**Kick-off: table-top model of a solar observatory spacecraft**

Science museums want a model of a solar observatory that visitors can walk round, and that staff can change between talks and take on tour. We will build ten a year. We are an exhibition model shop, with no budget for steel moulds and two people at the bench.

The customer's outline drawing fixes the proportions and the places of all that shows: a box body in crinkled gold thermal blanket, an instrument deck with one long thin boom, a dish antenna, ports, thrusters, a main engine, and a single solar wing of 8 by 18 cells on the right. We choose the scale.

Needs:
- On show, with the wing straight out, it fits a plinth space 800 mm wide, 500 mm deep and 1,150 mm high. It should fill at least three quarters of that width and height.
- It travels in a case measuring 500 x 450 x 800 mm inside. Only the boom may be taken off for this, and without tools.
- Mass is at most 7 kg. One person lifts it by the sides of the body.
- It stands free on a table. With the wing straight out, it must not fall when tilted 10 degrees.
- Staff set the wing by hand, from straight out to stowed, with the cells facing forward or up. It stays where it is put, without power.
- The wing should not be able to strike the table or the body in any position.
- Expect a change of pose every week for five years.
- Any fitting on the front can be tightened or replaced later without cutting the gold finish.
- It is used indoors, in dry rooms. Nothing lights up or moves by itself.

## Design

**How large it can be**

The drawing fixes the proportions, so one size sets the rest. I take a body 300 mm wide, 260 deep and 440 high, standing 140 mm above the table. With the wing straight out the model is then 701 mm wide: 168 to the left edge of the deck and 533 to the panel's edge. The boom's tip stands at 1,002 mm. A 350 mm body would make it 818 mm wide, which is too much.

The loads are small. A 5 kg model weighs 49 N, and a visitor's push either slides it or tips it, unless its feet are fastened. What matters is balance, friction in the wing, and thin things that stick out.

**A body that can be gripped through its blanket**

A light frame with film stretched over it would weigh least, but fingers would go through the film. I use whole plywood walls: 4 mm at front and sides, a 9 mm floor and a 6 mm deck. They are laser-cut with 50 mm tenons, so the box locates itself and ten a year need no mould. A bulkhead ties the walls together and supports the wing's block.

The rear wall is a 3 mm hatch on six M4 screws. The dish, dome and port screws all come from inside, so the hatch gives access to them without cutting the gold film.

Paint alone would not look like a thermal blanket. Self-adhesive gold PET film, 0.05 mm thick, is cut flat, wrapped and creased by hand. One band covers left side, front and right side, and tape guards the front corners.

**Keeping the top light and the feet heavy**

The two instrument housings are 2 mm ABS sheet, laser-cut and solvent-welded. Two windows in the deck under them save about 100 g.

The feet are steel flats, 30 x 6 x 300 mm, set 240 mm apart. Four M8 rods of class 8.8 join them to the floor, with nuts for levelling. The rods stand at 35 mm in front of and behind the middle, because the rear nozzle plates begin at 48 mm. A 49 N drag at the middle of one foot gives 24.5 N x 132 mm / 26.5 mm³ = 122 MPa in each rod, against a yield of 640. At the foot's end the same drag puts 49 x 185 / 70 = 130 N on the nearer rod, or about 645 MPa. That is too much, so the legs must be strengthened, as the last weak spot says.

Standing free, the model can be pulled over with a few newtons, so each foot has a 6.6 mm hole at its middle, between the rods. Wherever the public can reach the model, two M6 x 60 bolts hold it to a plinth or table top up to 35 mm thick, with large washers, and nuts below. A 100 N push toward the wing at the large housing's roof then pulls (100 x 677 - 49 x 77) / 240 = 266 N on one bolt, which is little for M6. The pads leave a 3 mm gap under the foot, and a rubber washer fills it round the bolt, so that tightening doesn't bend the foot. These loose parts travel in the case; the drawing has only their holes so far.

**A boom that may break, but must not hurt**

A steel boom would weigh about 140 g, high up, and would not give. An 8 mm beech rod weighs about 13 g. It stands 40 mm deep in an 8.4 mm brass socket and pulls straight out. At 100 MPa it snaps at about 15 N at the tip, while about 4 N there already tips a model that stands free. On fastened feet the boom snaps instead, and is renewed. That its broken end can't hurt isn't shown: before release, snap one, and sleeve the rod if it leaves sharp splinters.

**Three hand-set axes for one wing**

A fixed wing that unplugs would be simplest, but it can't change pose and may not be taken off for travel. So the wing has three axes: a yoke that folds back 90 degrees, a swivel that turns the wing through 130 degrees, and a hinge that closes the panel over the yoke.

The panel is 4 mm plywood, 272 x 384 mm, under a red film and a black grid. With its fittings it weighs about 0.35 kg. Lying level it asks 0.35 x 9.81 x 0.136 = 0.47 N m of the hinge, and a bought torque hinge of 0.8 N m holds that. Bent square to the yoke it asks 0.35 x 9.81 x 0.148 = 0.51 N m of the swivel, which is set to 1.4 N m.

The fold's axis is vertical and carries no weight torque, but it must resist a push that is meant to close the panel. At the panel's edge the hinge gives at 0.8 / 0.2725 = 2.9 N. The fold, set to 2.0 N m, gives at 2.0 / 0.3625 = 5.5 N. The panel therefore closes first and the yoke stays.

**Friction that survives weekly use**

A plain nut on a stiff stack loses its grip after a few hundredths of wear. On both pivots a self-locking M8 nut therefore presses through four disc springs on two nylon washers. The fold's springs are squeezed 4 x 0.18 = 0.72 mm, so 0.1 mm of wear costs about a seventh of the torque. On the swivel, squeezed 0.52 mm, it costs about a fifth. The steel washers are keyed to flats on the stud, so turning the wing can't unwind the nut.

The yoke is 12 mm aluminium, laser-cut and then reamed. The knuckle is milled brass and the studs are turned stainless steel.

**Stops, and the way into the body**

The knuckle's heel and flank stop the fold at both ends. A pin in a notched washer stops the swivel, and two acetal posts stop the panel at 169 degrees. Two horns on the yoke meet the root's flange before a folded-back wing can be turned into the body.

The root is one piece of aluminium: a 55 mm flange and a 15.8 mm pin with a flat, which enters the wall's D-shaped hole one way only. Two M4 screws run into tee nuts in a beech block. A 9 N push down on the panel's edge makes 9 x 0.383 = 3.4 N m at the wall, and the wing's own weight adds about 1 N m. Over the 40 mm from the screws to the flange's lower edge, that is 110 N for the pair.

**Dish, bells and tubes**

The dish and dome are vacuum-formed ABS over turned patterns, which cost one lathe job each. The dish is clamped between a spacer and a brass hub by an M5 x 25 screw from inside the body, with 6.35 mm of thread in the hub.

Six ports, four thrusters and eight nozzles are turned from ABS rod. The main engine is a curved shell with a 2 mm wall, 125 mm long, so it is printed in nylon. It ends 15 mm above the table.

There are no cables, boards or motors.

**Building and servicing it**

Feet and legs come first, then the floor with engine and nozzles. Walls, bulkhead and battens are glued up and wrapped. The deck goes on with its wrapped housings already screwed down from below. Front fittings follow. The wing is built on the bench, plugged in and screwed from outside. The hatch closes the body and the boom goes in last. A scallop in the root's flange lets a 13 mm socket reach the fold's nut.

**Check against the brief**

- Plinth space: met. It is 701 mm wide and 1,002 high, about 88% and 87% of the limits. The depth is 432 mm with the panel turned level, from the feed's tip to the panel's rear edge.
- Case: met, at 413 x 390 x 706 mm with wing stowed and boom out.
- Mass: planned at 5 kg. A rough tally of the pieces runs to 5.7 kg, still under 7; to be weighed.
- Tilt: to be tested. I estimate the centre of mass 43 mm toward the wing and 290 mm up, which gives atan((120 - 43) / 290) = 15 degrees.
- Lifting by the sides: to be tested on the first model.
- Wing poses: met. The yoke folds through 90 degrees, and straight out the cells turn from 20 degrees below forward to 20 degrees past up.
- Wing stays put: met by calculation, 0.47 N m against 0.8 at the hinge and 0.51 against 1.4 at the swivel.
- Wing clear of the table: met. The lowest corner of a bent panel is 315 - 180.4 - 97.2 = about 37 mm up.
- Wing clear of the body: missed. With the yoke less than about 65 degrees back, a panel closed past about 124 degrees can reach the right thrusters. With the yoke straight out and the cells up, a panel closed past about 105 degrees meets the deck's edge. An interlock would add a mechanism to a simple joint, so staff must turn the cells forward and fold the yoke back before they close the panel, and open it again before they swing the yoke out. Before release the buyer must accept that order of handling, or the wing gets an interlock. The drawing doesn't have one, and its mechanism is still to be worked out: it must hold the panel short of 90 degrees until the yoke is right back, where the horns keep the wing upright, and hold the yoke there until the panel is open again. Holding it at 105 degrees would be too late: with the yoke 30 degrees back and the cells up, the panel meets the deck's rear corner at about 91.
- Five years of weekly changes: to be tested. The nuts are reset after a day and can be reset later.
- Boom off without tools: met.
- Front fittings serviceable: met, through the hatch or from the front.

Weak spots that I accept, all but the first and the last:
- About 9 N down on the outstretched panel's edge, or 6 N sideways at the housings, lifts a foot of a model that stands free. A visitor could pull it over, so its feet are bolted down wherever the public can reach it. Before release the wing, from its root through both studs to the hinge, and the feet and legs must be proved for the harder push that they then take.
- Swinging the yoke back takes 2.0 / 0.09 = 22 N at its bar, so the other hand must hold the body.
- While the yoke goes back, an open panel sweeps to 362 mm behind the model's middle and needs free room.
- A hard kick at the end of a foot can bend a leg: with the body held, 100 N there puts 100 x 185 / 70 = 264 N on the nearer rod, or 264 x 126 / 26.5 = about 1,250 MPa. This stays open: the legs need thicker rods or a brace up to the floor, worked out for that kick before release.

design.py (build123d, millimetres) builds the pieces and their assembly, and ends with product, the parts list, where each made piece names the folder of its shop programs. Its other words: bodies: what moves as one, the first standing still; joins: how the copies of a body hold; joints: a tree, each at 0 in the pose drawn; after: joints that move first; holds_by: the pair that keeps a setting, or hand, or load; stops: copies that meet at the end of a range; order: each copy with the way it comes from, and how far; show: about six seconds of the product at work; comes_out: pulls right out; yearly: how many are made in a year; spec: the ratings, loads, sizes and flows of such a product; drives: what moves each axis. Part 1 of 2:

FILE: design.py
"""Table-top exhibition model of the solar observatory a foil-wrapped plywood bus with a folding, hand-set wing."""

import cmath
import math
import random
from collections import namedtuple

from build123d import *


# ---------------------------------------------------------------- bus (heights count from its underside)
BUS_W, BUS_H = 300, 440
BUS_D = 260
STAND = 140  # table to the bus's underside
WALL, DECK_T, FLOOR_T = 4, 6, 9  # plywood; the walls are whole, and back the foil everywhere
TENON, TENON_PLAY = 50, 0.4
TENON_AT = (-75, 75)  # along the edges of floor, bulkhead and deck
CORNER_TENONS = (60, 220, 380)  # side walls into the front wall
BATTEN_W, BATTEN_T = 30, 9
BULKHEAD_WINDOW = (240, 205)
WINDOW_R = 20
HATCH_T = 3  # the rear wall carries nothing, and is thinner than the others
HATCH_PLAY, HATCH_HOLE = 0.5, 5  # round the rear wall, and for its M4 screws
HATCH_SCREW_Z = (40, 220, 400)
FINGER_NOTCH = (28, 28)  # in the rear wall's lower edge
INNER_W, INNER_D = BUS_W - 2 * WALL, BUS_D - 2 * WALL
BATTEN_X, BATTEN_L = (INNER_W - BATTEN_W) / 2, BUS_H - FLOOR_T
HATCH_W, HATCH_H = INNER_W - 2 * HATCH_PLAY, BUS_H - HATCH_PLAY
HATCH_SCREWS = [(side * BATTEN_X, z) for side in (-1, 1) for z in HATCH_SCREW_Z]

# ---------------------------------------------------------------- top deck
LEFT_GUSSET, RIGHT_GUSSET = (18, 60), (48, 52)  # overhang, drop
GUSSET_Y = BUS_D / 2 - 1.5 * DECK_T  # a second pair stands at the rear
DECK_LEFT, DECK_RIGHT = -BUS_W / 2 - LEFT_GUSSET[0], BUS_W / 2 + RIGHT_GUSSET[0]
DECK_WINDOWS = {(30, -50): (200, 110), (-114, -50): (44, 110)}  # under the housings

# ---------------------------------------------------------------- foil
FOIL = 0.05  # self-adhesive gold film: 25 microns of metallised PET and its adhesive
LAP = 12  # laps round corners, and the tape over the seams
TUCK, SLIT = 5, 0.2  # laps that are turned in out of sight; each lap ends this far short of the next
FINE_CREASES = dict(length=38, rise=2, border=LAP + 1)  # the longest and highest of the ridges that the hand pinches up
COARSE_CREASES = dict(FINE_CREASES, length=58)  # on sides and rear
HOUSING_CREASES = dict(length=30, rise=1.5, border=1.5)
ROOF_CREASES = dict(HOUSING_CREASES, length=44)  # on deck, roofs and ends
CREASE_WIDTH, CREASE_SLOPE = (0.2, 0.34), (0.22, 0.5)  # least and most: of its length; of its flanks
CREASE_SHORTEST, CREASE_GAP, CREASE_TRIES = 0.4, 0.3, 220  # of the longest; between two; in a square of that length
CREASE_DRIFT, CREASE_SCATTER = 45, 0.45  # neighbours run alike over that distance, within that many radians
FRONT_FOLDS = [((-114, 313), (-86, 292)), ((-86, 282), (-23, 301)), ((22, 298), (22, 403))]  # three long creases, from end to end
LARGE_LEFT_FOLDS = [((7, -12), (24, -67)), ((-50, -84), (54, -84))]  # two on each half of the large housing's front, from the middle of its top edge
LARGE_RIGHT_FOLDS = [((25, -12), (55, -56)), ((-52, -80), (20, -72))]
FOLD_WIDTH = 8

# ---------------------------------------------------------------- instrument housings
SHEET = 2  # ABS, thin to keep the weight low down
HOUSING_D = 160
LARGE_W, LARGE_H, LARGE_X = 240, 91, 36
SMALL_W, SMALL_H = 68, 75
HOUSING_GAP = 2
SMALL_X = LARGE_X - LARGE_W / 2 - HOUSING_GAP - SMALL_W / 2
HOUSING_Y = (HOUSING_D - BUS_D) / 2
ROOF_PLATE_W, ROOF_PLATE_X = 102, 89  # a pale radiator round the boom
ROOF_PLATE_D = 90
CLEAT_L, CLEAT = 30, 18
CLEAT_X = (-50, 100, -105)  # two pairs in the large housing, one in the small
CLEATS = [(x, HOUSING_Y + side * (HOUSING_D / 2 - SHEET - CLEAT / 2)) for x in CLEAT_X for side in (-1, 1)]

# ---------------------------------------------------------------- deck instruments and boom
INSTRUMENT_W, INSTRUMENT_H, INSTRUMENT_AT = 36, 47, (177, -100)
INSTRUMENT_D, INSTRUMENT_WALL = 44, 2
PLINTH = 3
PEG_D, PEG_PITCH = 6, 24  # hole size and spacing
PEG_PLAY = 0.5  # printed pegs
HOOD_D, HOOD_MOUTH, HOOD_H, HOOD_LEAN, HOOD_RIM = 24, 42, 38, 10, 4
HOOD_SEAT_X, HOOD_SEAT_H = -2, 4
HOOD_WALL, HOOD_FLOOR = 1.5, 12
CAP_D, CAP_TOP, CAP_H, CAP_AT = 51, 38, 20, (160, -100)
CAP_STEM_D, CAP_STEM_H, CAP_STEM_X = 11, 9, -14
CAP_PILOT = 2.3  # for a 2.9 tapping screw from below
BAFFLE_D, BAFFLE_H, BAFFLE_AT = 40, 25, (8, -5)
BAFFLE_BORE, BAFFLE_DEPTH = 34, 20
SPIGOT_D, SPIGOT_PLAY = 10, 0.4  # hole size for glued spigots
BOOM_D, BOOM_FREE, BOOM_LEAN, BOOM_AT = 8, 326, 8, (84, -70)  # a beech rod that pulls out, and is renewed if it is snapped
BOOM_SEAT, BOOM_BORE = 40, 8.4
SLEEVE_D, SLEEVE_PLAY = 14, 0.3  # hole size for the bonded brass sleeve
BOOM_SLEEVE_L, BOOM_SLEEVE_HOLE = 44, 16
BOOM_BLOCK, BOOM_BLOCK_H = 36, 40

# ---------------------------------------------------------------- front fittings
PORTS = [(-73, 421), (-27, 415), (-44, 379), (-73, 346), (-22, 348), (-73, 248)]
PORT_D, PORT_BORE, PORT_L, PORT_FOOT = 16, 10, 72, 22
PORT_DEPTH, PORT_THREAD = 45, 11  # the bore, and M4 from behind
DOME_Z, DOME_R, DOME_H = 250, 40, 33
DOME_SHEET, DOME_WALL = 1.5, 1.2  # before and after forming
DOME_TRIM = 0.5  # its rim ends this far short of the wall
DOME_DISC_T, DOME_DISC_PLAY = 8, 0.15
DISH_Z, DISH_D, DISH_FLATS, DISH_CORNER, DISH_TURN = 107, 220, 168, 40, 24
DISH_R, DISH_T, DISH_SEAT = 270, 2, 34  # the mirror face's radius, the sheet, the flat middle
DISH_SEAT_T = 1.6  # the middle is faced to this thickness, where hub and spacer clamp it
SPACER_D, SPACER_H = 30, 12
DOWEL_D, DOWEL_L, DOWEL_R = 3, 18, 11  # clocks the dish; bonded in the spacer
HUB_D, HUB_T, HUB_BOSS, HUB_H = 30, 3, 12, 20
DISH_SCREW_L = 25  # M5, from inside the bus into the hub: it clamps wall, spacer and dish
FEED_D, FEED_L = 6, 68
FEED_SEAT, FEED_SOCKET = 10, 6.2  # the post's depth in the hub, and the hole that it is bonded in
FEED_THREAD, FEED_RELIEF = 7, (3, 2)  # M4 at the tip; the relief's diameter and width
REFLECTOR_D, REFLECTOR_RIM = 28, 2
REFLECTOR_NIB = (8, 1.5)  # a raised collar round the post's tip
REFLECTOR_BOSS = 10
BRACKET_X, BRACKET_Z = 127, (198, 296)
BRACKET_W, BRACKET_H, BRACKET_TOP, BRACKET_FOOT, BRACKET_SLOPE = 27, 20, 26, 12, 55
BRACKET_T, BRACKET_R, BRACKET_CORNER, BRACKET_PITCH = 1, 1, 2, 66  # sheet, inside radius, corners, screws
THRUSTER_D, THRUSTER_L, THRUSTER_THROAT = 40, 40, 12
THRUSTER_NECK, THRUSTER_NECK_L, THRUSTER_FLOOR, THRUSTER_BULGE = 18, 7, 8, 50  # BULGE: the bell's radius
BELL_WALL, BELL_RIM = 2, 2
BRACKETS = [(side * BRACKET_X, z) for side in (-1, 1) for z in BRACKET_Z]
BRACKET_SCREWS = [(x, z + end * BRACKET_PITCH / 2) for x, z in BRACKETS for end in (-1, 1)]
DOWEL_AT = (DOWEL_R * math.sin(math.radians(DISH_TURN)), DISH_Z + DOWEL_R * math.cos(math.radians(DISH_TURN)))

# ---------------------------------------------------------------- engine, nozzles and stand
ENGINE_D, ENGINE_L, ENGINE_WAIST = 95, 125, (82, 62)  # WAIST: diameter at that depth
ENGINE_NECK, ENGINE_NECK_L, ENGINE_FLANGE, ENGINE_FLOOR = 34, 14, 48, 6
PLATE_T, PLATE_R = 3, 2
PLATE_X, PLATE_Y = (63, 100, 136), (-132, -101, -70)  # inner edge, step, outer edge; front edge, step, rear edge
PLATE_POSTS = [(88, -116), (117, -85)]
PLATE_SHIFT = 180  # from the front pair of plates to the rear pair
POST_D, POST_L = 6, 47
POST_THREAD, POST_FLANGE = 9, (16, 2)  # M3 at both ends; the flange bears on the floor
NOZZLE_D, NOZZLE_L, NOZZLE_NECK, NOZZLE_NECK_L = 38, 45, 20, 7
NOZZLE_THROAT, NOZZLE_FLOOR = 16, 10
POSTS = [(side * x, y + shift) for shift in (0, PLATE_SHIFT) for side in (1, -1) for x, y in PLATE_POSTS]
FOOT_X, FOOT_W, FOOT_T, FOOT_L = 120, 30, 6, 300
LEG_M, LEG_Y, LEG_L, LEG_END = 8, 35, 170, 2  # class 8.8 rods, right through the steel feet, ending END above the table
LEG_BLOCK = (INNER_W - 2 * FOOT_X, 30, 12)
PAD_D, PAD_H, PAD_Y = 20, 3, 135
LEGS = [(side * FOOT_X, end * LEG_Y) for side in (-1, 1) for end in (-1, 1)]

# ---------------------------------------------------------------- wing
WING_Z = 175  # the root's axis
FOLD, TURN, CLOSE = 72, 8, 59  # as set: yoke folded back, wing turned about it, panel closed toward the yoke
WING_BLOCK = (18, 60, 56)
BLOCK_DOWELS, BLOCK_DOWEL_D, BLOCK_DOWEL_L = [(side * 19, -14) for side in (-1, 1)], 6, 25  # they place the block on the right wall
BLOCK_BORE = 16.5  # clears the root's pin with the block 0.45 off; the dowels hold it within 0.25
BLOCK_GAP = 0.1  # the glue line to the bulkhead, which settles under the block by the play of its tenons
BULKHEAD_Z = WING_Z - WING_BLOCK[2] / 2 - BLOCK_GAP - WALL  # its underside
ROOT_D, ROOT_T = 55, 12  # the flange on the wall: its face stops the knuckle and the yoke's horns
BOSS_D = 34  # what is left of it is the knuckle's ledge
PIN_D, PIN_L, PIN_FLAT, PIN_PLAY = 16, 20, 6, 0.2  # the wall's D-shaped hole takes the root's pin one way only; FLAT: from the axis
ROOT_SCREWS, ROOT_SINK = [(side * 14.5, 13) for side in (-1, 1)], 9.4  # M4, countersunk below the flange's face
SOCKET_R = 10.5  # a scallop in the flange lets a 13 mm socket on to the fold's nut
KNUCKLE_W, KNUCKLE_REACH = 17, 22
HEEL_R = 11  # more than half the width, so that the heel leaves the flange between its stops, by 1 mm at 45 degrees
ROOT_L = ROOT_T + KNUCKLE_W
FOLD_AT = ROOT_T + KNUCKLE_W / 2  # from the wall to the fold's axis
YOKE_L, YOKE_T, YOKE_ROOT, YOKE_SPAN, YOKE_BAR, YOKE_TIP = 90, 12, 53, 104, 20, 8
YOKE_WINDOW = (48, 74)  # its height at the hub and at the bar
# The yoke's arms run on as two horns. While the yoke is folded back, a horn meets the flange before the wing can be turned into the bus;
# folding back with the wing leaning, the horn slides on the flange and rights the wing to 5 degrees, 6 mm clear of the wall.
HORN_AT, HORN_GAP = 7, 43  # their tips from the fold's axis, and the room between them
YOKE_R = 2
TURN_STOPS = (-110, 20)  # from upright: cells up and a little over, and cells a little down, where a bent panel is still 37 mm above the table
HINGE_GAP = 0.5  # from the hinge's axis to yoke, panel and doubler
PANEL_W, PANEL_H, PANEL_R = 272, 384, 3
PANEL_T = 4  # plywood
DOUBLER, DOUBLER_T, DOUBLER_R = (30, 70), 3, 5  # on the panel's back: takes the hinge's nuts, backs the closing stops, and is the opening stop
# Two black posts on the panel's bare margin land on the yoke's bar, and stop the closing panel short of the wall.
CLOSING_D, CLOSING_H, CLOSING_R, CLOSING_X, CLOSING_Y = 8, 14, 1.5, 17, 26  # R: the rim that lands
CLOSING_STOPS = [(CLOSING_X, end * CLOSING_Y) for end in (-1, 1)]
CELL_COLUMNS, CELL_ROWS, CELL_PITCH, CELL_GAP, CELL_MARGIN = 8, 18, (30.5, 21), 3.5, 24
CELL_T, GRID_T = 0.2, 0.5  # one red sheet under one black grid

# ---------------------------------------------------------------- standard parts and their holes
PITCH = {3: 0.5, 4: 0.7, 5: 0.8, 6: 1, 8: 1.25}  # ISO 261 coarse
CLEAR = {3: 3.4, 4: 4.5, 5: 5.5, 6: 6.6, 8: 9}  # ISO 273 medium
WOOD_CLEAR, WOOD_SINK, SOFT_PILOT, PILOT_DEPTH = 3.2, 6, 2, 15  # for 3 mm wood screws, tapping screws and dowel
SUNK_HEAD = 8.96  # ISO 10642 M4
CLINCH_HOLE = 4.2  # M3 clinch nut
TEE_NUTS = {4: (15, 1.1, 5.3, 6.9), 6: (19, 1.3, 7.7, 7.7)}  # flange, its thickness, barrel, its length
TEE_HOLE = {4: 5.5, 6: 8}
WASHERS = {3: (3.2, 7, 0.5), 4: (4.3, 9, 0.8), 6: (6.4, 12, 1.6), 8: (8.4, 16, 1.6)}  # ISO 7089: bore, outside, thickness
LARGE_WASHERS = {3: (3.2, 9, 0.8), 4: (4.3, 12, 1), 5: (5.3, 15, 1)}  # ISO 7093
NYLON_WASHER = (8.4, 16, 1)  # on both faces of knuckle and yoke, which run dry
DOWEL_FLUTES, DOWEL_FLUTE_R, DOWEL_CHAMFER = 12, 0.4, 1  # the stock beech dowel
SPRING_PIN_D, SPRING_PIN_L, SPRING_PIN_WALL, SPRING_PIN_CHAMFER, SPRING_PIN_SLOT = 3, 16, 0.6, 0.6, 0.36  # ISO 8752: across both studs, and the swivel's stop
# Fold and swivel are alike: on a pinned stud, a self-locking nut presses the arm between two nylon washers, through four disc springs and washers keyed to the stud.
# Each nut is set with a spring balance, and again after a day: the fold to 2.0 N m (710 N), the swivel to 1.4 N m (525 N). A tenth of a mm of wear costs 13 and 18%.
# The wing's weight asks 0.5 N m of the swivel and 0.45 of the hinge, which holds 0.8. At the panel's edge the hinge gives at 2.9 N (3.5 at most), the fold at 5.5 N.
# To stow the wing, swing the yoke back by its bar with a hand on the bus, then close the panel.
PIVOT_L = 11  # knuckle and yoke's hub, between their nylon washers
PIVOT_BORE, PIVOT_PLAY, PIVOT_EDGE = 8, 0.04, 0.3  # reamed H7; what comes off the stud; the lead-in
STUD_M, STUD_L, STUD_THREAD = 8, 34, 16  # its length from the seat; the thread runs 3 past the nut as set
STUD_FOOT, STUD_PIN, STUD_SOCKET = 10, 5, 11  # below the seat: its end, its cross pin, the bottom of the knuckle's hole
STUD_FLATS, STUD_JOURNAL = 6, 11.5  # two flats key the washers; they end 1.5 below the first, which can follow wear so far
KEYED_D, KEYED_T, KEYED_PLAY = 18, 2, 0.2  # the keyed washers
STOP_WASHER_D, STOP_WASHER_T, STOP_PIN_R = 25, 3, 11  # the swivel's first washer has a notch, in which a pin of the yoke runs
NOTCH_AT, NOTCH = sum(TURN_STOPS) / 2, TURN_STOPS[1] - TURN_STOPS[0]  # the flats lie along the notch's middle, so the washer fits either face up
DISC_OD, DISC_ID, DISC_T, DISC_FREE, DISCS = 16, 8.2, 0.9, 1.25, 4  # DIN 2093 A, in series
FOLD_DISC, SWIVEL_DISC = 1.07, 1.12  # their heights as set
LEDGE = PIVOT_L / 2 + NYLON_WASHER[2]  # below the root's axis
YOKE_HUB = KNUCKLE_REACH + NYLON_WASHER[2]  # the hub's two friction faces, from the fold's axis
YOKE_SEAT = YOKE_HUB + PIVOT_L
HINGE_L, HINGE_T, HINGE_BARREL, HINGE_PIN, HINGE_SPLIT, HINGE_PITCH = 40, 5, 11, 5, 24.8, 25
HINGE_M, HINGE_HOLE, HINGE_SINK = 4, 4.3, 8.6
HINGE_HOLES = [(HINGE_PITCH / 2, end * HINGE_PITCH / 2) for end in (-1, 1)]
LEAD_IN = 0.5

UP = (Align.CENTER, Align.CENTER, Align.MIN)
DOWN = (Align.CENTER, Align.CENTER, Align.MAX)
STANDING = (Align.CENTER, Align.MIN)


# ================================================================ bus
def holes(places, diameter):
    """Round holes at these places, as a sketch to subtract."""
    with BuildSketch(mode=Mode.PRIVATE) as pattern:
        with Locations(*places):
            Circle(diameter / 2)
    return pattern.sketch


def front_holes():
    """The holes that go through the front wall and its foil."""
    return [
        ([*PORTS, (0, DOME_Z)], CLEAR[4]),
        ([(0, DISH_Z)], CLEAR[5]),
        ([DOWEL_AT], WOOD_CLEAR),
        (BRACKET_SCREWS, WOOD_CLEAR),
    ]


def wall_mortises():
    """Notches for the floor's tenons and mortises for the bulkhead's."""
    with BuildSketch(mode=Mode.PRIVATE) as mortises:
        with Locations(*[(at, 0) for at in TENON_AT]):
            Rectangle(TENON + TENON_PLAY, FLOOR_T, align=STANDING)
        with Locations(*[(at, BULKHEAD_Z + WALL / 2) for at in TENON_AT]):
            Rectangle(TENON + TENON_PLAY, WALL + TENON_PLAY)
    return mortises.sketch


def shelf_outline():
    """Floor and bulkhead fill the bus, with tenons into its sides and front."""
    with BuildSketch(mode=Mode.PRIVATE) as outline:
        Rectangle(INNER_W, INNER_D)
        with Locations(*[(0, at) for at in TENON_AT]):
            Rectangle(BUS_W, TENON)
        with Locations(*[(at, -(BUS_D - WALL) / 2) for at in TENON_AT]):
            Rectangle(TENON, WALL)
    return outline.sketch


def make_front_wall():
    with BuildPart() as wall:
        with BuildSketch():
            Rectangle(BUS_W, BUS_H, align=STANDING)
            with Locations(*[(side * (BUS_W - WALL) / 2, z) for side in (-1, 1) for z in CORNER_TENONS]):
                Rectangle(WALL, TENON + TENON_PLAY, mode=Mode.SUBTRACT)
            add(wall_mortises(), mode=Mode.SUBTRACT)
            for places, diameter in front_holes():
                add(holes(places, diameter), mode=Mode.SUBTRACT)
        extrude(amount=WALL)
    return wall.part


def make_left_wall():
    with BuildPart() as wall:
        with BuildSketch():
            with Locations((WALL / 2, 0)):
                Rectangle(BUS_D - WALL, BUS_H, align=STANDING)
            with Locations(*[(-(BUS_D - WALL) / 2, z) for z in CORNER_TENONS]):
                Rectangle(WALL, TENON)
            with Locations(*[(at, BUS_H) for at in TENON_AT]):
                Rectangle(TENON, DECK_T, align=STANDING)
            add(wall_mortises(), mode=Mode.SUBTRACT)
        extrude(amount=WALL)
    return wall.part


def make_right_wall():
    with BuildPart() as wall:
        add(make_left_wall())
        with BuildSketch(Plane.XY.shift_origin((0, WING_Z, 0))):
            Circle(PIN_D / 2)
            with Locations((0, PIN_FLAT)):
                Rectangle(PIN_D, PIN_D, align=STANDING, mode=Mode.SUBTRACT)
            add(holes(ROOT_SCREWS, CLEAR[4]))
            add(holes(BLOCK_DOWELS, BLOCK_DOWEL_D))
        extrude(amount=WALL, mode=Mode.SUBTRACT)
    return wall.part


def hatch_openings():
    """The rear wall's screw holes, the notches by which it stands on the floor's tabs, and its finger notch."""
    wide, high = FINGER_NOTCH
    with BuildSketch(mode=Mode.PRIVATE) as openings:
        add(holes(HATCH_SCREWS, HATCH_HOLE))
        with Locations(*[(at, 0) for at in TENON_AT]):
            Rectangle(TENON + 2 * HATCH_PLAY, FLOOR_T, align=STANDING)
        SlotOverall(2 * high, wide, rotation=90)
    return openings.sketch


def make_rear_wall():  # the access hatch
    with BuildPart() as wall:
        with BuildSketch():
            Rectangle(HATCH_W, HATCH_H, align=STANDING)
            add(hatch_openings(), mode=Mode.SUBTRACT)
        extrude(amount=HATCH_T)
    return wall.part


def make_floor():
    with BuildPart() as floor:
        with BuildSketch():
            add(shelf_outline())
            with Locations(*[(at, INNER_D / 2) for at in TENON_AT]):  # two tabs carry the hatch
                Rectangle(TENON, WALL, align=STANDING)
            add(holes(LEGS, CLEAR[LEG_M]), mode=Mode.SUBTRACT)
            add(holes(POSTS, CLEAR[3]), mode=Mode.SUBTRACT)
            Circle(TEE_HOLE[6] / 2, mode=Mode.SUBTRACT)
        extrude(amount=FLOOR_T)
    return floor.part


def make_bulkhead():
    with BuildPart() as bulkhead:
        with BuildSketch():
            add(shelf_outline())
            with GridLocations(2 * BATTEN_X, INNER_D - BATTEN_T, 2, 2):
                Rectangle(BATTEN_W + 2 * TENON_PLAY, BATTEN_T + 2 * TENON_PLAY, mode=Mode.SUBTRACT)
            RectangleRounded(*BULKHEAD_WINDOW, WINDOW_R, mode=Mode.SUBTRACT)
        extrude(amount=WALL)
    return bulkhead.part


def on_batten(places):
    """The screws on the right side of a wall, in a batten's coordinates."""
    return [(x - BATTEN_X, z) for x, z in places if x > 0]


def batten(places, diameter):
    """A corner batten, upright along y, with holes for its screws or tee nuts."""
    with BuildPart() as part:
        with BuildSketch():
            with Locations((0, FLOOR_T)):
                Rectangle(BATTEN_W, BATTEN_L, align=STANDING)
            add(holes(on_batten(places), diameter), mode=Mode.SUBTRACT)
        extrude(amount=BATTEN_T / 2, both=True)
    return part.part


def make_front_batten():
    return batten(BRACKET_SCREWS, SOFT_PILOT)


def make_rear_batten():
    return batten(HATCH_SCREWS, TEE_HOLE[4])


def make_leg_block():
    with BuildPart() as block:
        Box(*LEG_BLOCK, align=UP)
        Hole(CLEAR[LEG_M] / 2)
    return block.part


def make_wing_block():  # the face on z = 0 lies on the right wall
    deep, wide, high = WING_BLOCK
    with BuildPart() as block:
        Box(wide, high, deep, align=DOWN)
        Hole(BLOCK_BORE / 2)
        with Locations(*ROOT_SCREWS):
            Hole(TEE_HOLE[4] / 2)
        with Locations(*BLOCK_DOWELS):
            Hole(BLOCK_DOWEL_D / 2)
    return block.part


def deck_windows():
    with BuildSketch(mode=Mode.PRIVATE) as windows:
        for place, size in DECK_WINDOWS.items():
            with Locations(place):
                RectangleRounded(*size, WINDOW_R)
    return windows.sketch


def make_deck():
    with BuildPart() as deck:
        with BuildSketch():
            with Locations(((DECK_LEFT + DECK_RIGHT) / 2, 0)):
                Rectangle(DECK_RIGHT - DECK_LEFT, BUS_D)
            with Locations(*[(side * (BUS_W - WALL) / 2, at) for side in (-1, 1) for at in TENON_AT]):
                Rectangle(WALL + TENON_PLAY, TENON + TENON_PLAY, mode=Mode.SUBTRACT)
            for side, (reach, _) in ((-1, LEFT_GUSSET), (1, RIGHT_GUSSET)):
                with Locations(*[(side * (BUS_W / 2 + reach / 2), end * GUSSET_Y) for end in (-1, 1)]):
                    Rectangle(reach / 3 + TENON_PLAY, DECK_T + TENON_PLAY, mode=Mode.SUBTRACT)
            add(deck_windows(), mode=Mode.SUBTRACT)
            with Locations(INSTRUMENT_AT):
                with GridLocations(PEG_PITCH, 0, 2, 1):
                    Circle(PEG_D / 2, mode=Mode.SUBTRACT)
        extrude(amount=DECK_T)
        with Locations(*[Location((x, y, 0), (180, 0, 0)) for x, y in CLEATS]):
            CounterSinkHole(WOOD_CLEAR / 2, WOOD_SINK / 2, counter_sink_angle=90)
    return deck.part


def gusset(reach, drop):
    """A triangle under the deck's overhang, with a tenon up into the deck; x counts from the taped wall."""
    with BuildPart() as part:
        with BuildSketch():
            Polygon((0, 0), (0, -drop), (reach, 0), align=None)
            with Locations((reach / 2, 0)):
                Rectangle(reach / 3, DECK_T, align=STANDING)
        extrude(amount=DECK_T / 2, both=True)
    return part.part


def make_left_gusset():
    return gusset(*LEFT_GUSSET)


def make_right_gusset():
    return gusset(*RIGHT_GUSSET)


# ================================================================ foil
# A face of a wrap: its width along its fold, its height away from it, and the faces that are folded round its edges.
# tucked: turned in by hand once the wrap is on. apex: it is a triangle, with its tip that far off the middle.
Film = namedtuple("Film", "width height laps creases tucked apex", defaults=({}, None, False, None))
# A wrap in the flat: the sketch of what is cut out of it, the lands (x, y, width, height) that stay smooth under fittings, its long creases.
Wrap = namedtuple("Wrap", "film openings lands folds", defaults=(None, (), ()))


def unfolded(film, tuck_in=True, flat=Location(), laid=Location()):
    """Each face of a wrap, with its place in the flat and as laid."""
    yield film, flat, laid
    edges = {
        "top": Pos(0, film.height),
        "bottom": Rot(0, 0, 180),
        "left": Pos(-film.width / 2, film.height / 2) * Rot(0, 0, 90),
        "right": Pos(film.width / 2, film.height / 2) * Rot(0, 0, -90),
    }
    for side, lap in film.laps.items():
        fold = Rot(-90 if tuck_in or not lap.tucked else 0, 0, 0)
        yield from unfolded(lap, tuck_in, flat * edges[side], laid * edges[side] * fold)


def film_outline(film, back=0):
    """The face's outline, reaching that far back over its fold."""
    half = film.width / 2
    tip = [(half, film.height), (-half, film.height)] if film.apex is None else [(film.apex, film.height)]
    with BuildSketch(mode=Mode.PRIVATE) as outline:
        Polygon((-half, 0), (half, 0), *tip, align=None)
        if back:
            Rectangle(film.width, back, align=(Align.CENTER, Align.MAX))
    return outline.sketch


def folded(wrap, tuck_in=True):
    """The wrap, cut and folded, but still smooth."""
    with BuildPart(mode=Mode.PRIVATE) as foil:
        for film, flat, laid in unfolded(wrap.film, tuck_in):
            with BuildSketch(Plane(laid)):
                add(film_outline(film, back=0 if film is wrap.film else FOIL))
                if wrap.openings:
                    add(flat.inverse() * wrap.openings, mode=Mode.SUBTRACT)
            extrude(amount=FOIL)
    return foil.part


def apart(one, other):
    """Whether two convex outlines, of complex corners in counter-clockwise order, keep their gap."""
    if abs(one[0] + one[2] - other[0] - other[2]) > abs(one[0] - one[2]) + abs(other[0] - other[2]) + 2 * CREASE_GAP:
        return True
    sides = [(a, b, far) for near, far in ((one, other), (other, one)) for a, b in zip(near, near[1:] + near[:1])]
    return any(all(((p - a) / (b - a)).imag * abs(b - a) < -CREASE_GAP for p in far) for a, b, far in sides)


def creases(box, lands, folds, length, rise, border):
    """Ridges scattered over that box of the flat, the long ones first: the four corners and the crest of each."""
    dice = random.Random(round(box.max.X + box.max.Y))
    left, right, low, high = box.min.X + border, box.max.X - border, box.min.Y + border, box.max.Y - border
    taken = [[complex(x + i * w / 2, y + j * h / 2) for i, j in ((-1, -1), (1, -1), (1, 1), (-1, 1))] for x, y, w, h in lands]
    tried = [((a + b) / 2, (b - a) / 2, FOLD_WIDTH / abs(b - a)) for a, b in ([complex(*end) for end in ends] for ends in folds)]
    count = round(CREASE_TRIES * (right - left) * (high - low) / length**2)
    for k in range(count):
        at = complex(dice.uniform(left, right), dice.uniform(low, high))
        lie = 1 + math.sin(at.real / CREASE_DRIFT) + math.sin(at.imag / CREASE_DRIFT) + dice.gauss(0, CREASE_SCATTER)
        tried.append((at, cmath.rect(length / 2 * CREASE_SHORTEST ** (k / count), lie), dice.uniform(*CREASE_WIDTH)))
    for at, half, width in tried:
        skew = dice.uniform(-0.5, 0.5)
        corners = [at + half * p for p in (1, complex(skew, width), -1, complex(-skew, -width))]
        if all(left < p.real < right and low < p.imag < high for p in corners) and all(apart(corners, other) for other in taken):
            taken.append(corners)
            crest = min(rise, abs(half) * width * dice.uniform(*CREASE_SLOPE))
            yield [Vector(p.real, p.imag) for p in corners], Vector(at.real, at.imag, crest)


def wrapped(wrap):
    """The wrap as laid: stuck down all over, but for its creases."""
    faces = list(folded(wrap).faces())
    for film, flat, laid in unfolded(wrap.film):
        if film.creases:
            ridges = list(creases((flat * film_outline(film)).bounding_box(), wrap.lands, wrap.folds, **film.creases))
            for level in (0, FOIL):
                plane = Plane(laid * flat.inverse() * Pos(0, 0, level))
                smooth = max((face for face in faces if plane.contains(face.center(), FOIL / 10)), key=lambda face: face.area)
                rims = [[plane.from_local_coords(p) for p in corners] for corners, _ in ridges]
                faces.remove(smooth)
                faces.append(Face(smooth.outer_wire(), [*smooth.inner_wires(), *map(Wire.make_polygon, rims)]))
                for rim, (_, crest) in zip(rims, ridges):
                    faces += [Face(Wire.make_polygon([a, b, plane.from_local_coords(crest)])) for a, b in zip(rim, rim[1:] + rim[:1])]
    with BuildPart() as foil:
        add(Solid(Shell(faces)).fix(), clean=False)
    return foil.part


def tuck(width, height=TUCK):
    return Film(width - 2 * SLIT, height - SLIT, tucked=True)


def bus_wrap():
    """One band round the left side, the front and the right side; it laps under the floor and over the walls' rear edges."""
    root = BUS_W / 2 + BUS_D / 2, WING_Z
    with BuildSketch(mode=Mode.PRIVATE) as openings:
        for places, diameter in front_holes():
            add(holes(places, diameter))
        with Locations(root):
            Circle(PIN_D / 2)
            add(holes(ROOT_SCREWS, CLEAR[4]))
    lands = [
        *[(x, z, PORT_FOOT, PORT_FOOT) for x, z in PORTS],
        *[(x, z, BRACKET_W, BRACKET_PITCH + BRACKET_FOOT) for x, z in BRACKETS],
        *[(side * (BUS_W / 2 + BUS_D / 2 + end * GUSSET_Y), BUS_H, 2 * DECK_T, 2 * LEFT_GUSSET[1]) for side in (-1, 1) for end in (-1, 1)],
        (0, DOME_Z, 2 * DOME_R, 1.3 * DOME_R),
        (0, DOME_Z, 1.3 * DOME_R, 2 * DOME_R),
        (0, DISH_Z, 3 * SPACER_D, 3 * SPACER_D),
        (*root, ROOT_D, ROOT_D),
    ]
    left, right = (Film(BUS_H, BUS_D, {"top": tuck(BUS_H, WALL), under: tuck(BUS_D)}, COARSE_CREASES) for under in ("left", "right"))
    front = Film(BUS_W, BUS_H, {"left": left, "right": right, "bottom": tuck(BUS_W - 2 * TUCK)}, FINE_CREASES)
    return Wrap(front, openings.sketch, lands, FRONT_FOLDS)


def rear_wrap():  # round the hatch's top and sides to its inside
    side, top = (Film(length - 2 * SLIT, HATCH_T, {"top": tuck(length - 2 * TUCK)}) for length in (HATCH_H, HATCH_W))
    lands = [(x, z, WASHERS[4][1], WASHERS[4][1]) for x, z in HATCH_SCREWS] + [(0, 0, FINGER_NOTCH[0], 2 * FINGER_NOTCH[1])]
    return Wrap(Film(HATCH_W, HATCH_H, {"left": side, "right": side, "top": top}, COARSE_CREASES), hatch_openings(), lands)


def deck_wrap():
    """Over the deck and its four edges, and in under the overhangs."""
    width, middle = DECK_RIGHT - DECK_LEFT, (DECK_LEFT + DECK_RIGHT) / 2
    with BuildSketch(mode=Mode.PRIVATE) as openings:
        add(deck_windows())
        add(holes(CLEATS, WOOD_CLEAR))
        with Locations(INSTRUMENT_AT):
            Rectangle(INSTRUMENT_W, INSTRUMENT_D)
    edge = Film(width - 2 * SLIT, DECK_T)
    end = Film(BUS_D - 2 * SLIT, DECK_T, {"top": tuck(2 * GUSSET_Y - DECK_T, LAP)})
    film = Film(width, BUS_D, {"top": edge, "bottom": edge, "left": end, "right": end}, ROOF_CREASES)
    return Wrap(film, Pos(-middle, BUS_D / 2) * openings.sketch, [(0, HOUSING_D / 2, width, HOUSING_D + HOUSING_GAP)])


def parcel(width, height, **ends):
    """Over a housing's roof, front and rear, round its corners and in under its walls; ends: the creases of each end that it closes."""
    under = HOUSING_D - 2 * LAP - 2 * SLIT
    corner, lip = Film(height - 2 * SLIT, LAP), {"top": tuck(width, SHEET)}
    other = {"left": "right", "right": "left"}
    laps = {side: Film(under, height, {"top": tuck(under, SHEET)}, pattern) for side, pattern in ends.items()}
    laps["top"] = Film(width, height, lip | {side: corner for side in ends}, ROOF_CREASES)
    laps["bottom"] = Film(width, height, lip | {other[side]: corner for side in ends}, HOUSING_CREASES)
    return Film(width, HOUSING_D, laps, ROOF_CREASES)


def on_large_roof(x, y, half=0):
    """A place on the deck, in the coordinates of the large housing's roof, or of the foil on its left (-1) or right (1) half."""
    return x - LARGE_X - half * LARGE_W / 4, y + BUS_D / 2


CAP_STEM_AT = (CAP_AT[0] + CAP_STEM_X, CAP_AT[1])
ROOF_PLATE_AT = (ROOF_PLATE_X, (ROOF_PLATE_D - BUS_D) / 2)
ROOF_HOLES = [([on_large_roof(*BOOM_AT)], BOOM_SLEEVE_HOLE), ([on_large_roof(*BAFFLE_AT)], SPIGOT_D), ([on_large_roof(*CAP_STEM_AT)], WOOD_CLEAR)]


def large_left_wrap():  # it meets the right one in a seam at the housing's middle
    baffle = on_large_roof(*BAFFLE_AT, half=-1)
    return Wrap(parcel(LARGE_W / 2, LARGE_H, left=None), holes([baffle], SPIGOT_D), [(*baffle, BAFFLE_D, BAFFLE_D)], LARGE_LEFT_FOLDS)


def large_right_wrap():
    plate, stem = on_large_roof(*ROOF_PLATE_AT, half=1), on_large_roof(*CAP_STEM_AT, half=1)
    with BuildSketch(mode=Mode.PRIVATE) as openings:
        with Locations(plate):  # the roof plate's glue grips the bare roof
            Rectangle(ROOF_PLATE_W - 2 * LAP, ROOF_PLATE_D - 2 * LAP)
        add(holes([stem], WOOD_CLEAR))
    lands = [(*plate, ROOF_PLATE_W, ROOF_PLATE_D), (*stem, CAP_STEM_D, CAP_STEM_D)]
    return Wrap(parcel(LARGE_W / 2, LARGE_H, right=ROOF_CREASES), openings.sketch, lands, LARGE_RIGHT_FOLDS)


def small_wrap():
    return Wrap(parcel(SMALL_W, SMALL_H, left=ROOF_CREASES, right=ROOF_CREASES))


def gusset_wrap(reach, drop):
    """Over the sloping edge, and on to both faces."""
    slope = math.hypot(reach, drop)
    length = slope - 4 * SLIT
    height, apex = length * reach * drop / slope**2, length * (drop**2 / slope**2 - 0.5)
    return Wrap(Film(length, DECK_T, {"top": Film(length, height, apex=apex), "bottom": Film(length, height, apex=-apex)}))


def on_slope(reach, drop):
    """Where a gusset's wrap lies, in the gusset's coordinates."""
    return Plane((reach / 2, -drop / 2, -DECK_T / 2), x_dir=(reach, drop, 0), z_dir=(drop, -reach, 0)).location


CORNER_TAPE = Wrap(Film(LAP, BUS_H, {"right": Film(BUS_H, LAP)}))  # guards the two front corners
SEAM_TAPE = Wrap(Film(BUS_W - 2 * LAP, LAP))  # closes the seam between bus and deck


def make_bus_foil():
    return wrapped(bus_wrap())


def make_rear_foil():
    return wrapped(rear_wrap())


def make_deck_foil():
    return wrapped(deck_wrap())


def make_large_left_foil():
    return wrapped(large_left_wrap())


def make_large_right_foil():
    return wrapped(large_right_wrap())


def make_small_foil():
    return wrapped(small_wrap())


def make_left_gusset_foil():
    return folded(gusset_wrap(*LEFT_GUSSET))


def make_right_gusset_foil():
    return folded(gusset_wrap(*RIGHT_GUSSET))


def make_corner_tape():
    return folded(CORNER_TAPE)


def make_seam_tape():
    return folded(SEAM_TAPE)


# ================================================================ housings, instruments and boom
def housing_panel(width, height, openings=()):
    with BuildPart() as panel:
        with BuildSketch():
            Rectangle(width, height, align=STANDING)
            for places, diameter in openings:
                add(holes(places, diameter), mode=Mode.SUBTRACT)
        extrude(amount=-SHEET)
    return panel.part


def make_large_face():
    return housing_panel(LARGE_W, LARGE_H - SHEET)


def make_large_end():
    return housing_panel(HOUSING_D - 2 * SHEET, LARGE_H - SHEET)


def make_large_roof():
    return housing_panel(LARGE_W, HOUSING_D, ROOF_HOLES)


def make_small_face():
    return housing_panel(SMALL_W, SMALL_H - SHEET)


def make_small_end():
    return housing_panel(HOUSING_D - 2 * SHEET, SMALL_H - SHEET)


def make_small_roof():
    return housing_panel(SMALL_W, HOUSING_D)


def make_roof_plate():
    return housing_panel(ROOF_PLATE_W, ROOF_PLATE_D, [([(BOOM_AT[0] - ROOF_PLATE_X, BOOM_AT[1] + BUS_D / 2)], BOOM_SLEEVE_HOLE)])


def make_cleat():
    with BuildPart() as cleat:
        Box(CLEAT_L, CLEAT, CLEAT, align=UP)
        Hole(SOFT_PILOT / 2, PILOT_DEPTH)
    return cleat.part


def make_boom_block():  # hangs under the roof; the boom's axis meets z = 0 on the roof's top
    with BuildPart() as block:
        with Locations((0, 0, -SHEET)):
            Box(BOOM_BLOCK, BOOM_BLOCK, BOOM_BLOCK_H, align=DOWN)
        with Locations(Rot(0, BOOM_LEAN, 0)):
            Hole(SLEEVE_D / 2)
    return block.part


def make_boom_sleeve():
    with BuildPart() as sleeve:
        Cylinder((SLEEVE_D - SLEEVE_PLAY) / 2, BOOM_SLEEVE_L, align=DOWN)
        chamfer(sleeve.edges().group_by(Axis.Z)[0], LEAD_IN)
        CounterSinkHole(BOOM_BORE / 2, BOOM_BORE / 2 + LEAD_IN, BOOM_SEAT, 90)
    return sleeve.part


def make_boom():
    with BuildPart() as boom:
        with Locations((0, 0, -BOOM_SEAT)):
            Cylinder(BOOM_D / 2, BOOM_SEAT + BOOM_FREE, align=UP)
        chamfer(boom.edges().group_by(Axis.Z)[0], 2 * LEAD_IN)
        fillet(boom.edges().group_by(Axis.Z)[-1], BOOM_D / 2 - 1)
    return boom.part


HOOD_SEAT = Location((HOOD_SEAT_X, 0, INSTRUMENT_H + HOOD_SEAT_H), (0, HOOD_LEAN, 0))


def make_side_instrument():
    with BuildPart() as box:
        with Locations((0, 0, PLINTH)):
            Box(INSTRUMENT_W, INSTRUMENT_D, INSTRUMENT_H - PLINTH, align=UP)
        fillet(box.edges(), 1)
        Box(INSTRUMENT_W - 2 * INSTRUMENT_WALL, INSTRUMENT_D - 2 * PLINTH, PLINTH, align=UP)
        with Locations(HOOD_SEAT):
            Cylinder(HOOD_D / 2 + 1, 2 * HOOD_SEAT_H, align=DOWN)
        with Locations((0, 0, PLINTH + INSTRUMENT_WALL)):
            room = INSTRUMENT_H - PLINTH - 2 * INSTRUMENT_WALL
            Box(INSTRUMENT_W - 2 * INSTRUMENT_WALL, INSTRUMENT_D - 2 * INSTRUMENT_WALL, room, align=UP, mode=Mode.SUBTRACT)
        Hole(SPIGOT_D / 2, PLINTH + INSTRUMENT_WALL)  # lets the powder out
        with Locations(HOOD_SEAT):
            Hole(SPIGOT_D / 2, 3 * HOOD_SEAT_H)
        with GridLocations(PEG_PITCH, 0, 2, 1):
            Cylinder((PEG_D - PEG_PLAY) / 2, DECK_T - 1, align=DOWN)
        chamfer(box.edges().group_by(Axis.Z)[0], LEAD_IN)
    return box.part


def spigot(length):
    """A glued spigot under z = 0, with its lead-in."""
    with BuildPart(mode=Mode.PRIVATE) as pin:
        Cylinder((SPIGOT_D - SPIGOT_PLAY) / 2, length, align=DOWN)
        chamfer(pin.edges().group_by(Axis.Z)[0], LEAD_IN)
    return pin.part


def make_sensor_hood():
    foot, mouth, rim = HOOD_D / 2, HOOD_MOUTH / 2, HOOD_H - HOOD_RIM
    with BuildPart() as hood:
        with BuildSketch(Plane.XZ):
            outside = (0, 0), (foot, 0), (foot, HOOD_FLOOR), (mouth - HOOD_WALL, rim), (mouth, rim), (mouth, HOOD_H)
            inside = (mouth - 2 * HOOD_WALL, HOOD_H), (mouth - 2 * HOOD_WALL, rim), (foot - HOOD_WALL, HOOD_FLOOR), (0, HOOD_FLOOR)
            Polygon(*outside, *inside, align=None)
        revolve(axis=Axis.Z)
        add(spigot(HOOD_SEAT_H))
    return hood.part


def make_top_cap():
    with BuildPart() as cap:
        with Locations((0, 0, CAP_STEM_H)):
            Cone(CAP_D / 2 + 1, CAP_TOP / 2, CAP_H, align=UP)
        fillet(cap.edges().group_by(Axis.Z)[-1], CAP_H / 4)
        fillet(cap.edges().group_by(Axis.Z)[0], CAP_H / 10)
        with Locations((0, 0, CAP_STEM_H)):  # hollow from below
            Cone(CAP_D / 2 - 4, CAP_TOP / 2 - 3, CAP_H - 3, align=UP, mode=Mode.SUBTRACT)
        with Locations((CAP_STEM_X, 0)):
            Cylinder(CAP_STEM_D / 2, CAP_STEM_H + CAP_H - 3, align=UP)
            Hole(CAP_PILOT / 2, PILOT_DEPTH)
    return cap.part


def make_aperture_baffle():
    with BuildPart() as baffle:
        Cylinder(BAFFLE_D / 2, BAFFLE_H, align=UP)
        chamfer(baffle.edges().group_by(Axis.Z)[-1], LEAD_IN)
        with Locations((0, 0, BAFFLE_H)):
            Hole(BAFFLE_BORE / 2, BAFFLE_DEPTH)
        add(spigot(2 * SHEET))
    return baffle.part


# ================================================================ front fittings
def make_port():
    with BuildPart() as port:
        Cylinder(PORT_D / 2, PORT_L, align=UP)
        chamfer(port.edges().group_by(Axis.Z)[-1], LEAD_IN)
        with Locations((0, 0, PORT_L)):
            Hole(PORT_BORE / 2, PORT_DEPTH)
        Hole(4 / 2, PORT_THREAD)
    return port.part


def make_port_foot():
    with BuildPart() as foot:
        Box(PORT_FOOT, PORT_FOOT, SHEET, align=UP)
        Hole(CLEAR[4] / 2)
    return foot.part


def make_dome():
    with BuildPart() as dome:
        with Locations((0, 0, DOME_H - DOME_R)):
            Sphere(DOME_R)
            Sphere(DOME_R - DOME_WALL, mode=Mode.SUBTRACT)
        split(bisect_by=Plane.XY.offset(DOME_TRIM))
    return dome.part


def make_dome_disc():  # its rim fits the dome's inside
    with BuildPart() as disc:
        with Locations((0, 0, DOME_H - DOME_R)):
            Sphere(DOME_R - DOME_WALL - DOME_DISC_PLAY)
        Cylinder(DOME_R, DOME_DISC_T, align=UP, mode=Mode.INTERSECT)
        Hole(4 / 2)
    return disc.part


def dish_form(skin, depth):
    """The dish's pattern down to that depth, with a skin on it: hollow side down, the flat middle of its mirror face on z = 0."""
    with BuildPart(mode=Mode.PRIVATE) as form:
        with Locations((0, 0, -math.sqrt(DISH_R**2 - (DISH_SEAT / 2) ** 2))):
            Sphere(DISH_R + skin)
        with Locations((0, 0, skin)):
            Cylinder(DISH_R, depth + skin, align=DOWN, mode=Mode.INTERSECT)
    return form.part


def dish_outline():
    with BuildSketch(mode=Mode.PRIVATE) as outline:
        Circle(DISH_D / 2)
        Rectangle(DISH_FLATS, 2 * DISH_D, mode=Mode.INTERSECT)
        fillet(outline.vertices(), DISH_CORNER)
    return outline.sketch


def make_dish():
    with BuildPart() as dish:
        add(dish_form(DISH_T, DISH_D / 4))
        add(dish_form(0, DISH_D / 2), mode=Mode.SUBTRACT)
        extrude(dish_outline(), DISH_D / 2, both=True, mode=Mode.INTERSECT)
        split(bisect_by=Plane.XY.offset(DISH_SEAT_T), keep=Keep.BOTTOM)
        Hole(CLEAR[5] / 2)
        with Locations((0, DOWEL_R)):
            Hole(WOOD_CLEAR / 2)
    return dish.part


def make_dish_spacer():
    with BuildPart() as spacer:
        Cylinder(SPACER_D / 2, SPACER_H, align=UP)
        chamfer(spacer.edges().filter_by(GeomType.CIRCLE), LEAD_IN)
        Hole(CLEAR[5] / 2)
        with Locations((0, DOWEL_R)):
            Hole(WOOD_CLEAR / 2)
    return spacer.part


def make_feed_hub():
    with BuildPart() as hub:
        Cylinder(HUB_D / 2, HUB_T, align=UP)
        chamfer(hub.edges().group_by(Axis.Z)[-1], LEAD_IN)
        Cylinder(HUB_BOSS / 2, HUB_H, align=UP)
        chamfer(hub.edges().group_by(Axis.Z)[-1], LEAD_IN)
        Hole(5 / 2)
        with Locations((0, 0, HUB_H)):
            Hole(FEED_SOCKET / 2, FEED_SEAT)
    return hub.part


def make_feed_post():  # z = 0 on the hub's face
    neck, relief = FEED_RELIEF
    with BuildPart() as post:
        with Locations((0, 0, -FEED_SEAT)):
            Cylinder(FEED_D / 2, FEED_SEAT + FEED_L, align=UP)
        with Locations((0, 0, FEED_L)):
            Cylinder(neck / 2, relief, align=UP)
        with Locations((0, 0, FEED_L + relief)):
            Cylinder(4 / 2, FEED_THREAD - relief, align=UP)
        chamfer(post.edges().group_by(Axis.Z)[0] + post.edges().group_by(Axis.Z)[-1], LEAD_IN)
    return post.part


def make_sub_reflector():  # its cone looks back at the dish
    with BuildPart() as reflector:
        Cone(REFLECTOR_BOSS / 2, REFLECTOR_D / 2, FEED_THREAD - REFLECTOR_RIM, align=UP)
        extrude(reflector.faces().sort_by(Axis.Z)[-1], REFLECTOR_RIM)
        chamfer(reflector.edges().group_by(Axis.Z)[-1], LEAD_IN)
        with Locations((0, 0, FEED_THREAD)):
            Cylinder(REFLECTOR_NIB[0] / 2, REFLECTOR_NIB[1], align=UP)
        Hole(4 / 2)
    return reflector.part


def make_thruster_bracket():  # a hat section, its feet along y
    low, high = BRACKET_T / 2, BRACKET_H - BRACKET_T / 2
    knee = BRACKET_TOP / 2 + (high - low) / math.tan(math.radians(BRACKET_SLOPE))
    half = [(BRACKET_TOP / 2, high), (knee, low), (knee + BRACKET_FOOT, low)]
    with BuildPart() as bracket:
        with BuildSketch(Plane.YZ):
            with BuildLine():
                FilletPolyline(*[(-y, z) for y, z in reversed(half)], *half, radius=BRACKET_R + BRACKET_T / 2)
            trace(line_width=BRACKET_T)
        extrude(amount=BRACKET_W / 2, both=True)
        fillet(bracket.edges().filter_by(Axis.Z), BRACKET_CORNER)
        Hole(CLINCH_HOLE / 2)
        with GridLocations(0, BRACKET_PITCH, 1, 2):
            Hole(WOOD_CLEAR / 2)
    return bracket.part


def make_thruster():  # a bell nozzle, screwed on through its throat
    mouth, neck, rim = THRUSTER_D / 2, THRUSTER_NECK / 2, THRUSTER_L - BELL_RIM
    with BuildPart() as bell:
        with BuildSketch(Plane.XZ):
            with BuildLine():
                Polyline((THRUSTER_THROAT / 2, THRUSTER_FLOOR), (0, THRUSTER_FLOOR), (0, 0), (neck, 0), (neck, THRUSTER_NECK_L))
                RadiusArc((neck, THRUSTER_NECK_L), (mouth, rim), -THRUSTER_BULGE - BELL_WALL)
                Polyline((mouth, rim), (mouth, THRUSTER_L), (mouth - BELL_WALL, THRUSTER_L), (mouth - BELL_WALL, rim))
                RadiusArc((mouth - BELL_WALL, rim), (THRUSTER_THROAT / 2, THRUSTER_FLOOR), THRUSTER_BULGE)
            make_face()
        revolve(axis=Axis.Z)
        Hole(CLEAR[3] / 2)
    return bell.part

# ================================================================ engine, nozzles and stand
def make_main_engine():
    mouth, neck, (waist, depth) = ENGINE_D / 2, ENGINE_NECK / 2, ENGINE_WAIST
    with BuildPart() as engine:
        with BuildSketch(Plane.XZ):
            with BuildLine():
                Polyline((neck - BELL_WALL, ENGINE_NECK_L + 1), (neck - BELL_WALL, ENGINE_FLOOR), (0, ENGINE_FLOOR), (0, 0), (ENGINE_FLANGE / 2, 0))
                Polyline((ENGINE_FLANGE / 2, 0), (ENGINE_FLANGE / 2, BELL_WALL), (neck, ENGINE_FLOOR), (neck, ENGINE_NECK_L))
                ThreePointArc((neck, ENGINE_NECK_L), (waist / 2, depth), (mouth, ENGINE_L))
                Line((mouth, ENGINE_L), (mouth - BELL_WALL, ENGINE_L))
                ThreePointArc((mouth - BELL_WALL, ENGINE_L), (waist / 2 - BELL_WALL, depth), (neck - BELL_WALL, ENGINE_NECK_L + 1))
            make_face()
        revolve(axis=Axis.Z)
        Hole(CLEAR[6] / 2)
    return engine.part


def make_nozzle_plate():
    (inner, step_x, outer), (front, step_y, rear) = PLATE_X, PLATE_Y
    with BuildPart() as plate:
        with BuildSketch():
            Polygon((inner, front), (outer, front), (outer, rear), (step_x, rear), (step_x, step_y), (inner, step_y), align=None)
            fillet(vertices(), PLATE_R)
            add(holes(PLATE_POSTS, CLEAR[3]), mode=Mode.SUBTRACT)
        extrude(amount=PLATE_T / 2, both=True)
    return plate.part


def make_nozzle_post():
    with BuildPart() as post:
        Cylinder(POST_D / 2, POST_L)
        with Locations((0, 0, POST_L / 2)):
            Cylinder(POST_FLANGE[0] / 2, POST_FLANGE[1], align=DOWN)
        with Locations((0, 0, POST_L / 2), Location((0, 0, -POST_L / 2), (180, 0, 0))):
            Hole(3 / 2, POST_THREAD)
    return post.part


def make_nozzle():
    mouth, neck, rim = NOZZLE_D / 2, NOZZLE_NECK / 2, NOZZLE_L - BELL_RIM
    with BuildPart() as nozzle:
        with BuildSketch(Plane.XZ):
            outside = (0, 0), (neck, 0), (neck, NOZZLE_NECK_L), (mouth, rim), (mouth, NOZZLE_L)
            inside = (mouth - BELL_WALL, NOZZLE_L), (mouth - BELL_WALL, rim), (NOZZLE_THROAT / 2, NOZZLE_FLOOR), (0, NOZZLE_FLOOR)
            Polygon(*outside, *inside, align=None)
        revolve(axis=Axis.Z)
        Hole(CLEAR[3] / 2)
    return nozzle.part


def make_foot():
    with BuildPart() as foot:
        Box(FOOT_W, FOOT_L, FOOT_T, align=UP)
        with GridLocations(0, 2 * LEG_Y, 1, 2):
            Hole(LEG_M / 2)
        Hole(CLEAR[6] / 2)  # for an M6 bolt into the plinth or table, wherever the public can reach the model
    return foot.part


# ================================================================ wing
def root_blank():
    """The wing's root as turned: along x, the flange's seat on x = 0."""
    with BuildPart(mode=Mode.PRIVATE) as blank:
        with BuildSketch(Plane.YZ):
            Circle(ROOT_D / 2)
        extrude(amount=ROOT_T)
        chamfer(blank.edges().filter_by(GeomType.CIRCLE), LEAD_IN)
        with BuildSketch(Plane.YZ):
            Circle(BOSS_D / 2)
        extrude(amount=ROOT_L)
        with BuildSketch(Plane.YZ):
            Circle((PIN_D - PIN_PLAY) / 2)
        extrude(amount=-PIN_L)
        chamfer(blank.edges().group_by(Axis.X)[0], 2 * LEAD_IN)
        chamfer(blank.edges().group_by(Axis.X)[-1], LEAD_IN)
    return blank.part


def make_wing_root():  # the knuckle turns on the ledge, and stops against the flange
    with BuildPart() as root:
        add(root_blank())
        with Locations((FOLD_AT, 0, -LEDGE)):
            Box(KNUCKLE_W, ROOT_D, ROOT_D, align=UP, mode=Mode.SUBTRACT)
            CounterSinkHole(PIVOT_BORE / 2, PIVOT_BORE / 2 + PIVOT_EDGE, counter_sink_angle=90)
        with Locations((FOLD_AT, 0, PIVOT_L / 2)):
            Cylinder(SOCKET_R, ROOT_D, align=UP, mode=Mode.SUBTRACT)
        with Locations(Location((ROOT_L, 0, -LEDGE - STUD_PIN), (0, 90, 0))):
            Hole(SPRING_PIN_D / 2)
        with Locations((-PIN_L / 2, 0, PIN_FLAT - PIN_PLAY / 2)):
            Box(PIN_L, PIN_D, PIN_D, align=UP, mode=Mode.SUBTRACT)
        with Locations(Plane.YZ.offset(ROOT_T).location), Locations(*ROOT_SCREWS):
            CounterSinkHole(CLEAR[4] / 2, ROOT_SINK / 2, counter_sink_angle=90)
    return root.part


def make_knuckle():  # a rule joint: the square heel stops it straight out, the flank folded back
    with BuildPart() as knuckle:
        with BuildSketch() as plan:
            with Locations(((KNUCKLE_REACH - KNUCKLE_W / 2) / 2, 0)):
                Rectangle(KNUCKLE_REACH + KNUCKLE_W / 2, KNUCKLE_W)
            fillet(plan.vertices().group_by(Axis.X)[0].sort_by(Axis.Y)[-1], HEEL_R)
        extrude(amount=PIVOT_L)
        with Locations((0, 0, PIVOT_L)):
            CounterSinkHole(PIVOT_BORE / 2, PIVOT_BORE / 2 + PIVOT_EDGE, counter_sink_angle=90)
        with Locations(Location((KNUCKLE_REACH, 0, PIVOT_L / 2), (0, 90, 0))):
            CounterSinkHole(PIVOT_BORE / 2, PIVOT_BORE / 2 + PIVOT_EDGE, STUD_SOCKET, 90)
        with Locations(Location((KNUCKLE_REACH - STUD_PIN, 0, PIVOT_L / 2), (90, 0, 0))):
            Hole(SPRING_PIN_D / 2)
    return knuckle.part


def stud_blank():
    """The pivot's stud as turned; z = 0 on the seat of its first nylon washer."""
    with BuildPart(mode=Mode.PRIVATE) as blank:
        with Locations((0, 0, -STUD_FOOT)):
            Cylinder((PIVOT_BORE - PIVOT_PLAY) / 2, STUD_FOOT + STUD_L, align=UP)
        chamfer(blank.edges().group_by(Axis.Z)[0], LEAD_IN)
        chamfer(blank.edges().group_by(Axis.Z)[-1], 2 * LEAD_IN)
    return blank.part


ACROSS_STUD = Location((0, 0, -STUD_PIN), (0, 0, -NOTCH_AT)) * Rot(90, 0, 0)  # the cross pin's axis, which clocks the flats


def make_pivot_stud():
    with BuildPart() as stud:
        add(stud_blank())
        with Locations((0, 0, STUD_JOURNAL)), GridLocations(0, STUD_FLATS + STUD_M, 1, 2):
            Box(STUD_M, STUD_M, STUD_L, align=UP, mode=Mode.SUBTRACT)
        with Locations(ACROSS_STUD):
            Hole(SPRING_PIN_D / 2)
    return stud.part


def keyed_hole():
    """The hole that fits the stud's flats."""
    with BuildSketch(mode=Mode.PRIVATE) as hole:
        Circle((STUD_M + KEYED_PLAY) / 2)
        Rectangle(2 * STUD_M, STUD_FLATS + KEYED_PLAY, mode=Mode.INTERSECT)
    return hole.sketch


def make_pivot_washer():
    with BuildPart() as washer:
        with BuildSketch():
            Circle(KEYED_D / 2)
            add(keyed_hole(), mode=Mode.SUBTRACT)
        extrude(amount=KEYED_T)
    return washer.part


def make_stop_washer():  # the notch's two flanks are the swivel's stops
    with BuildPart() as washer:
        with BuildSketch():
            Circle(STOP_WASHER_D / 2)
            with Locations((-SPRING_PIN_D / 2 / math.sin(math.radians(NOTCH / 2)), 0)):
                flanks = [tuple(Vector(3 * STOP_WASHER_D, 0).rotate(Axis.Z, side * NOTCH / 2))[:2] for side in (-1, 1)]
                Polygon((0, 0), *flanks, align=None, mode=Mode.SUBTRACT)
            Circle(KEYED_D / 2)
            add(keyed_hole(), mode=Mode.SUBTRACT)
        extrude(amount=STOP_WASHER_T)
    return washer.part


def yoke_outline(stock=0):
    """Hub, two arms with their horns, and the hinge's bar, with that much stock on the hub's faces; x counts from the fold's axis."""
    end, bar, (low, high) = YOKE_L - HINGE_GAP, YOKE_L - YOKE_BAR, YOKE_WINDOW
    horn = [(YOKE_HUB - stock, HORN_GAP / 2), (HORN_AT, HORN_GAP / 2), (HORN_AT, YOKE_ROOT / 2)]
    half = [*horn, (YOKE_L - YOKE_TIP, YOKE_SPAN / 2), (end, YOKE_SPAN / 2)]
    window = [(YOKE_SEAT + stock, low / 2), (YOKE_SEAT + 2 * YOKE_R, low / 2), (bar, high / 2)]
    with BuildSketch(mode=Mode.PRIVATE) as outline:
        Polygon(*[(x, -y) for x, y in half], *reversed(half), align=None)
        Polygon(*[(x, -y) for x, y in window], *reversed(window), align=None, mode=Mode.SUBTRACT)
        fillet(outline.vertices().filter_by_position(Axis.X, YOKE_HUB - YOKE_R, YOKE_SEAT + YOKE_R), YOKE_R - stock)
        fillet(outline.vertices().filter_by_position(Axis.X, bar, YOKE_L), YOKE_R)
        fillet(outline.vertices().group_by(Axis.X)[0], YOKE_R / 2)
    return outline.sketch
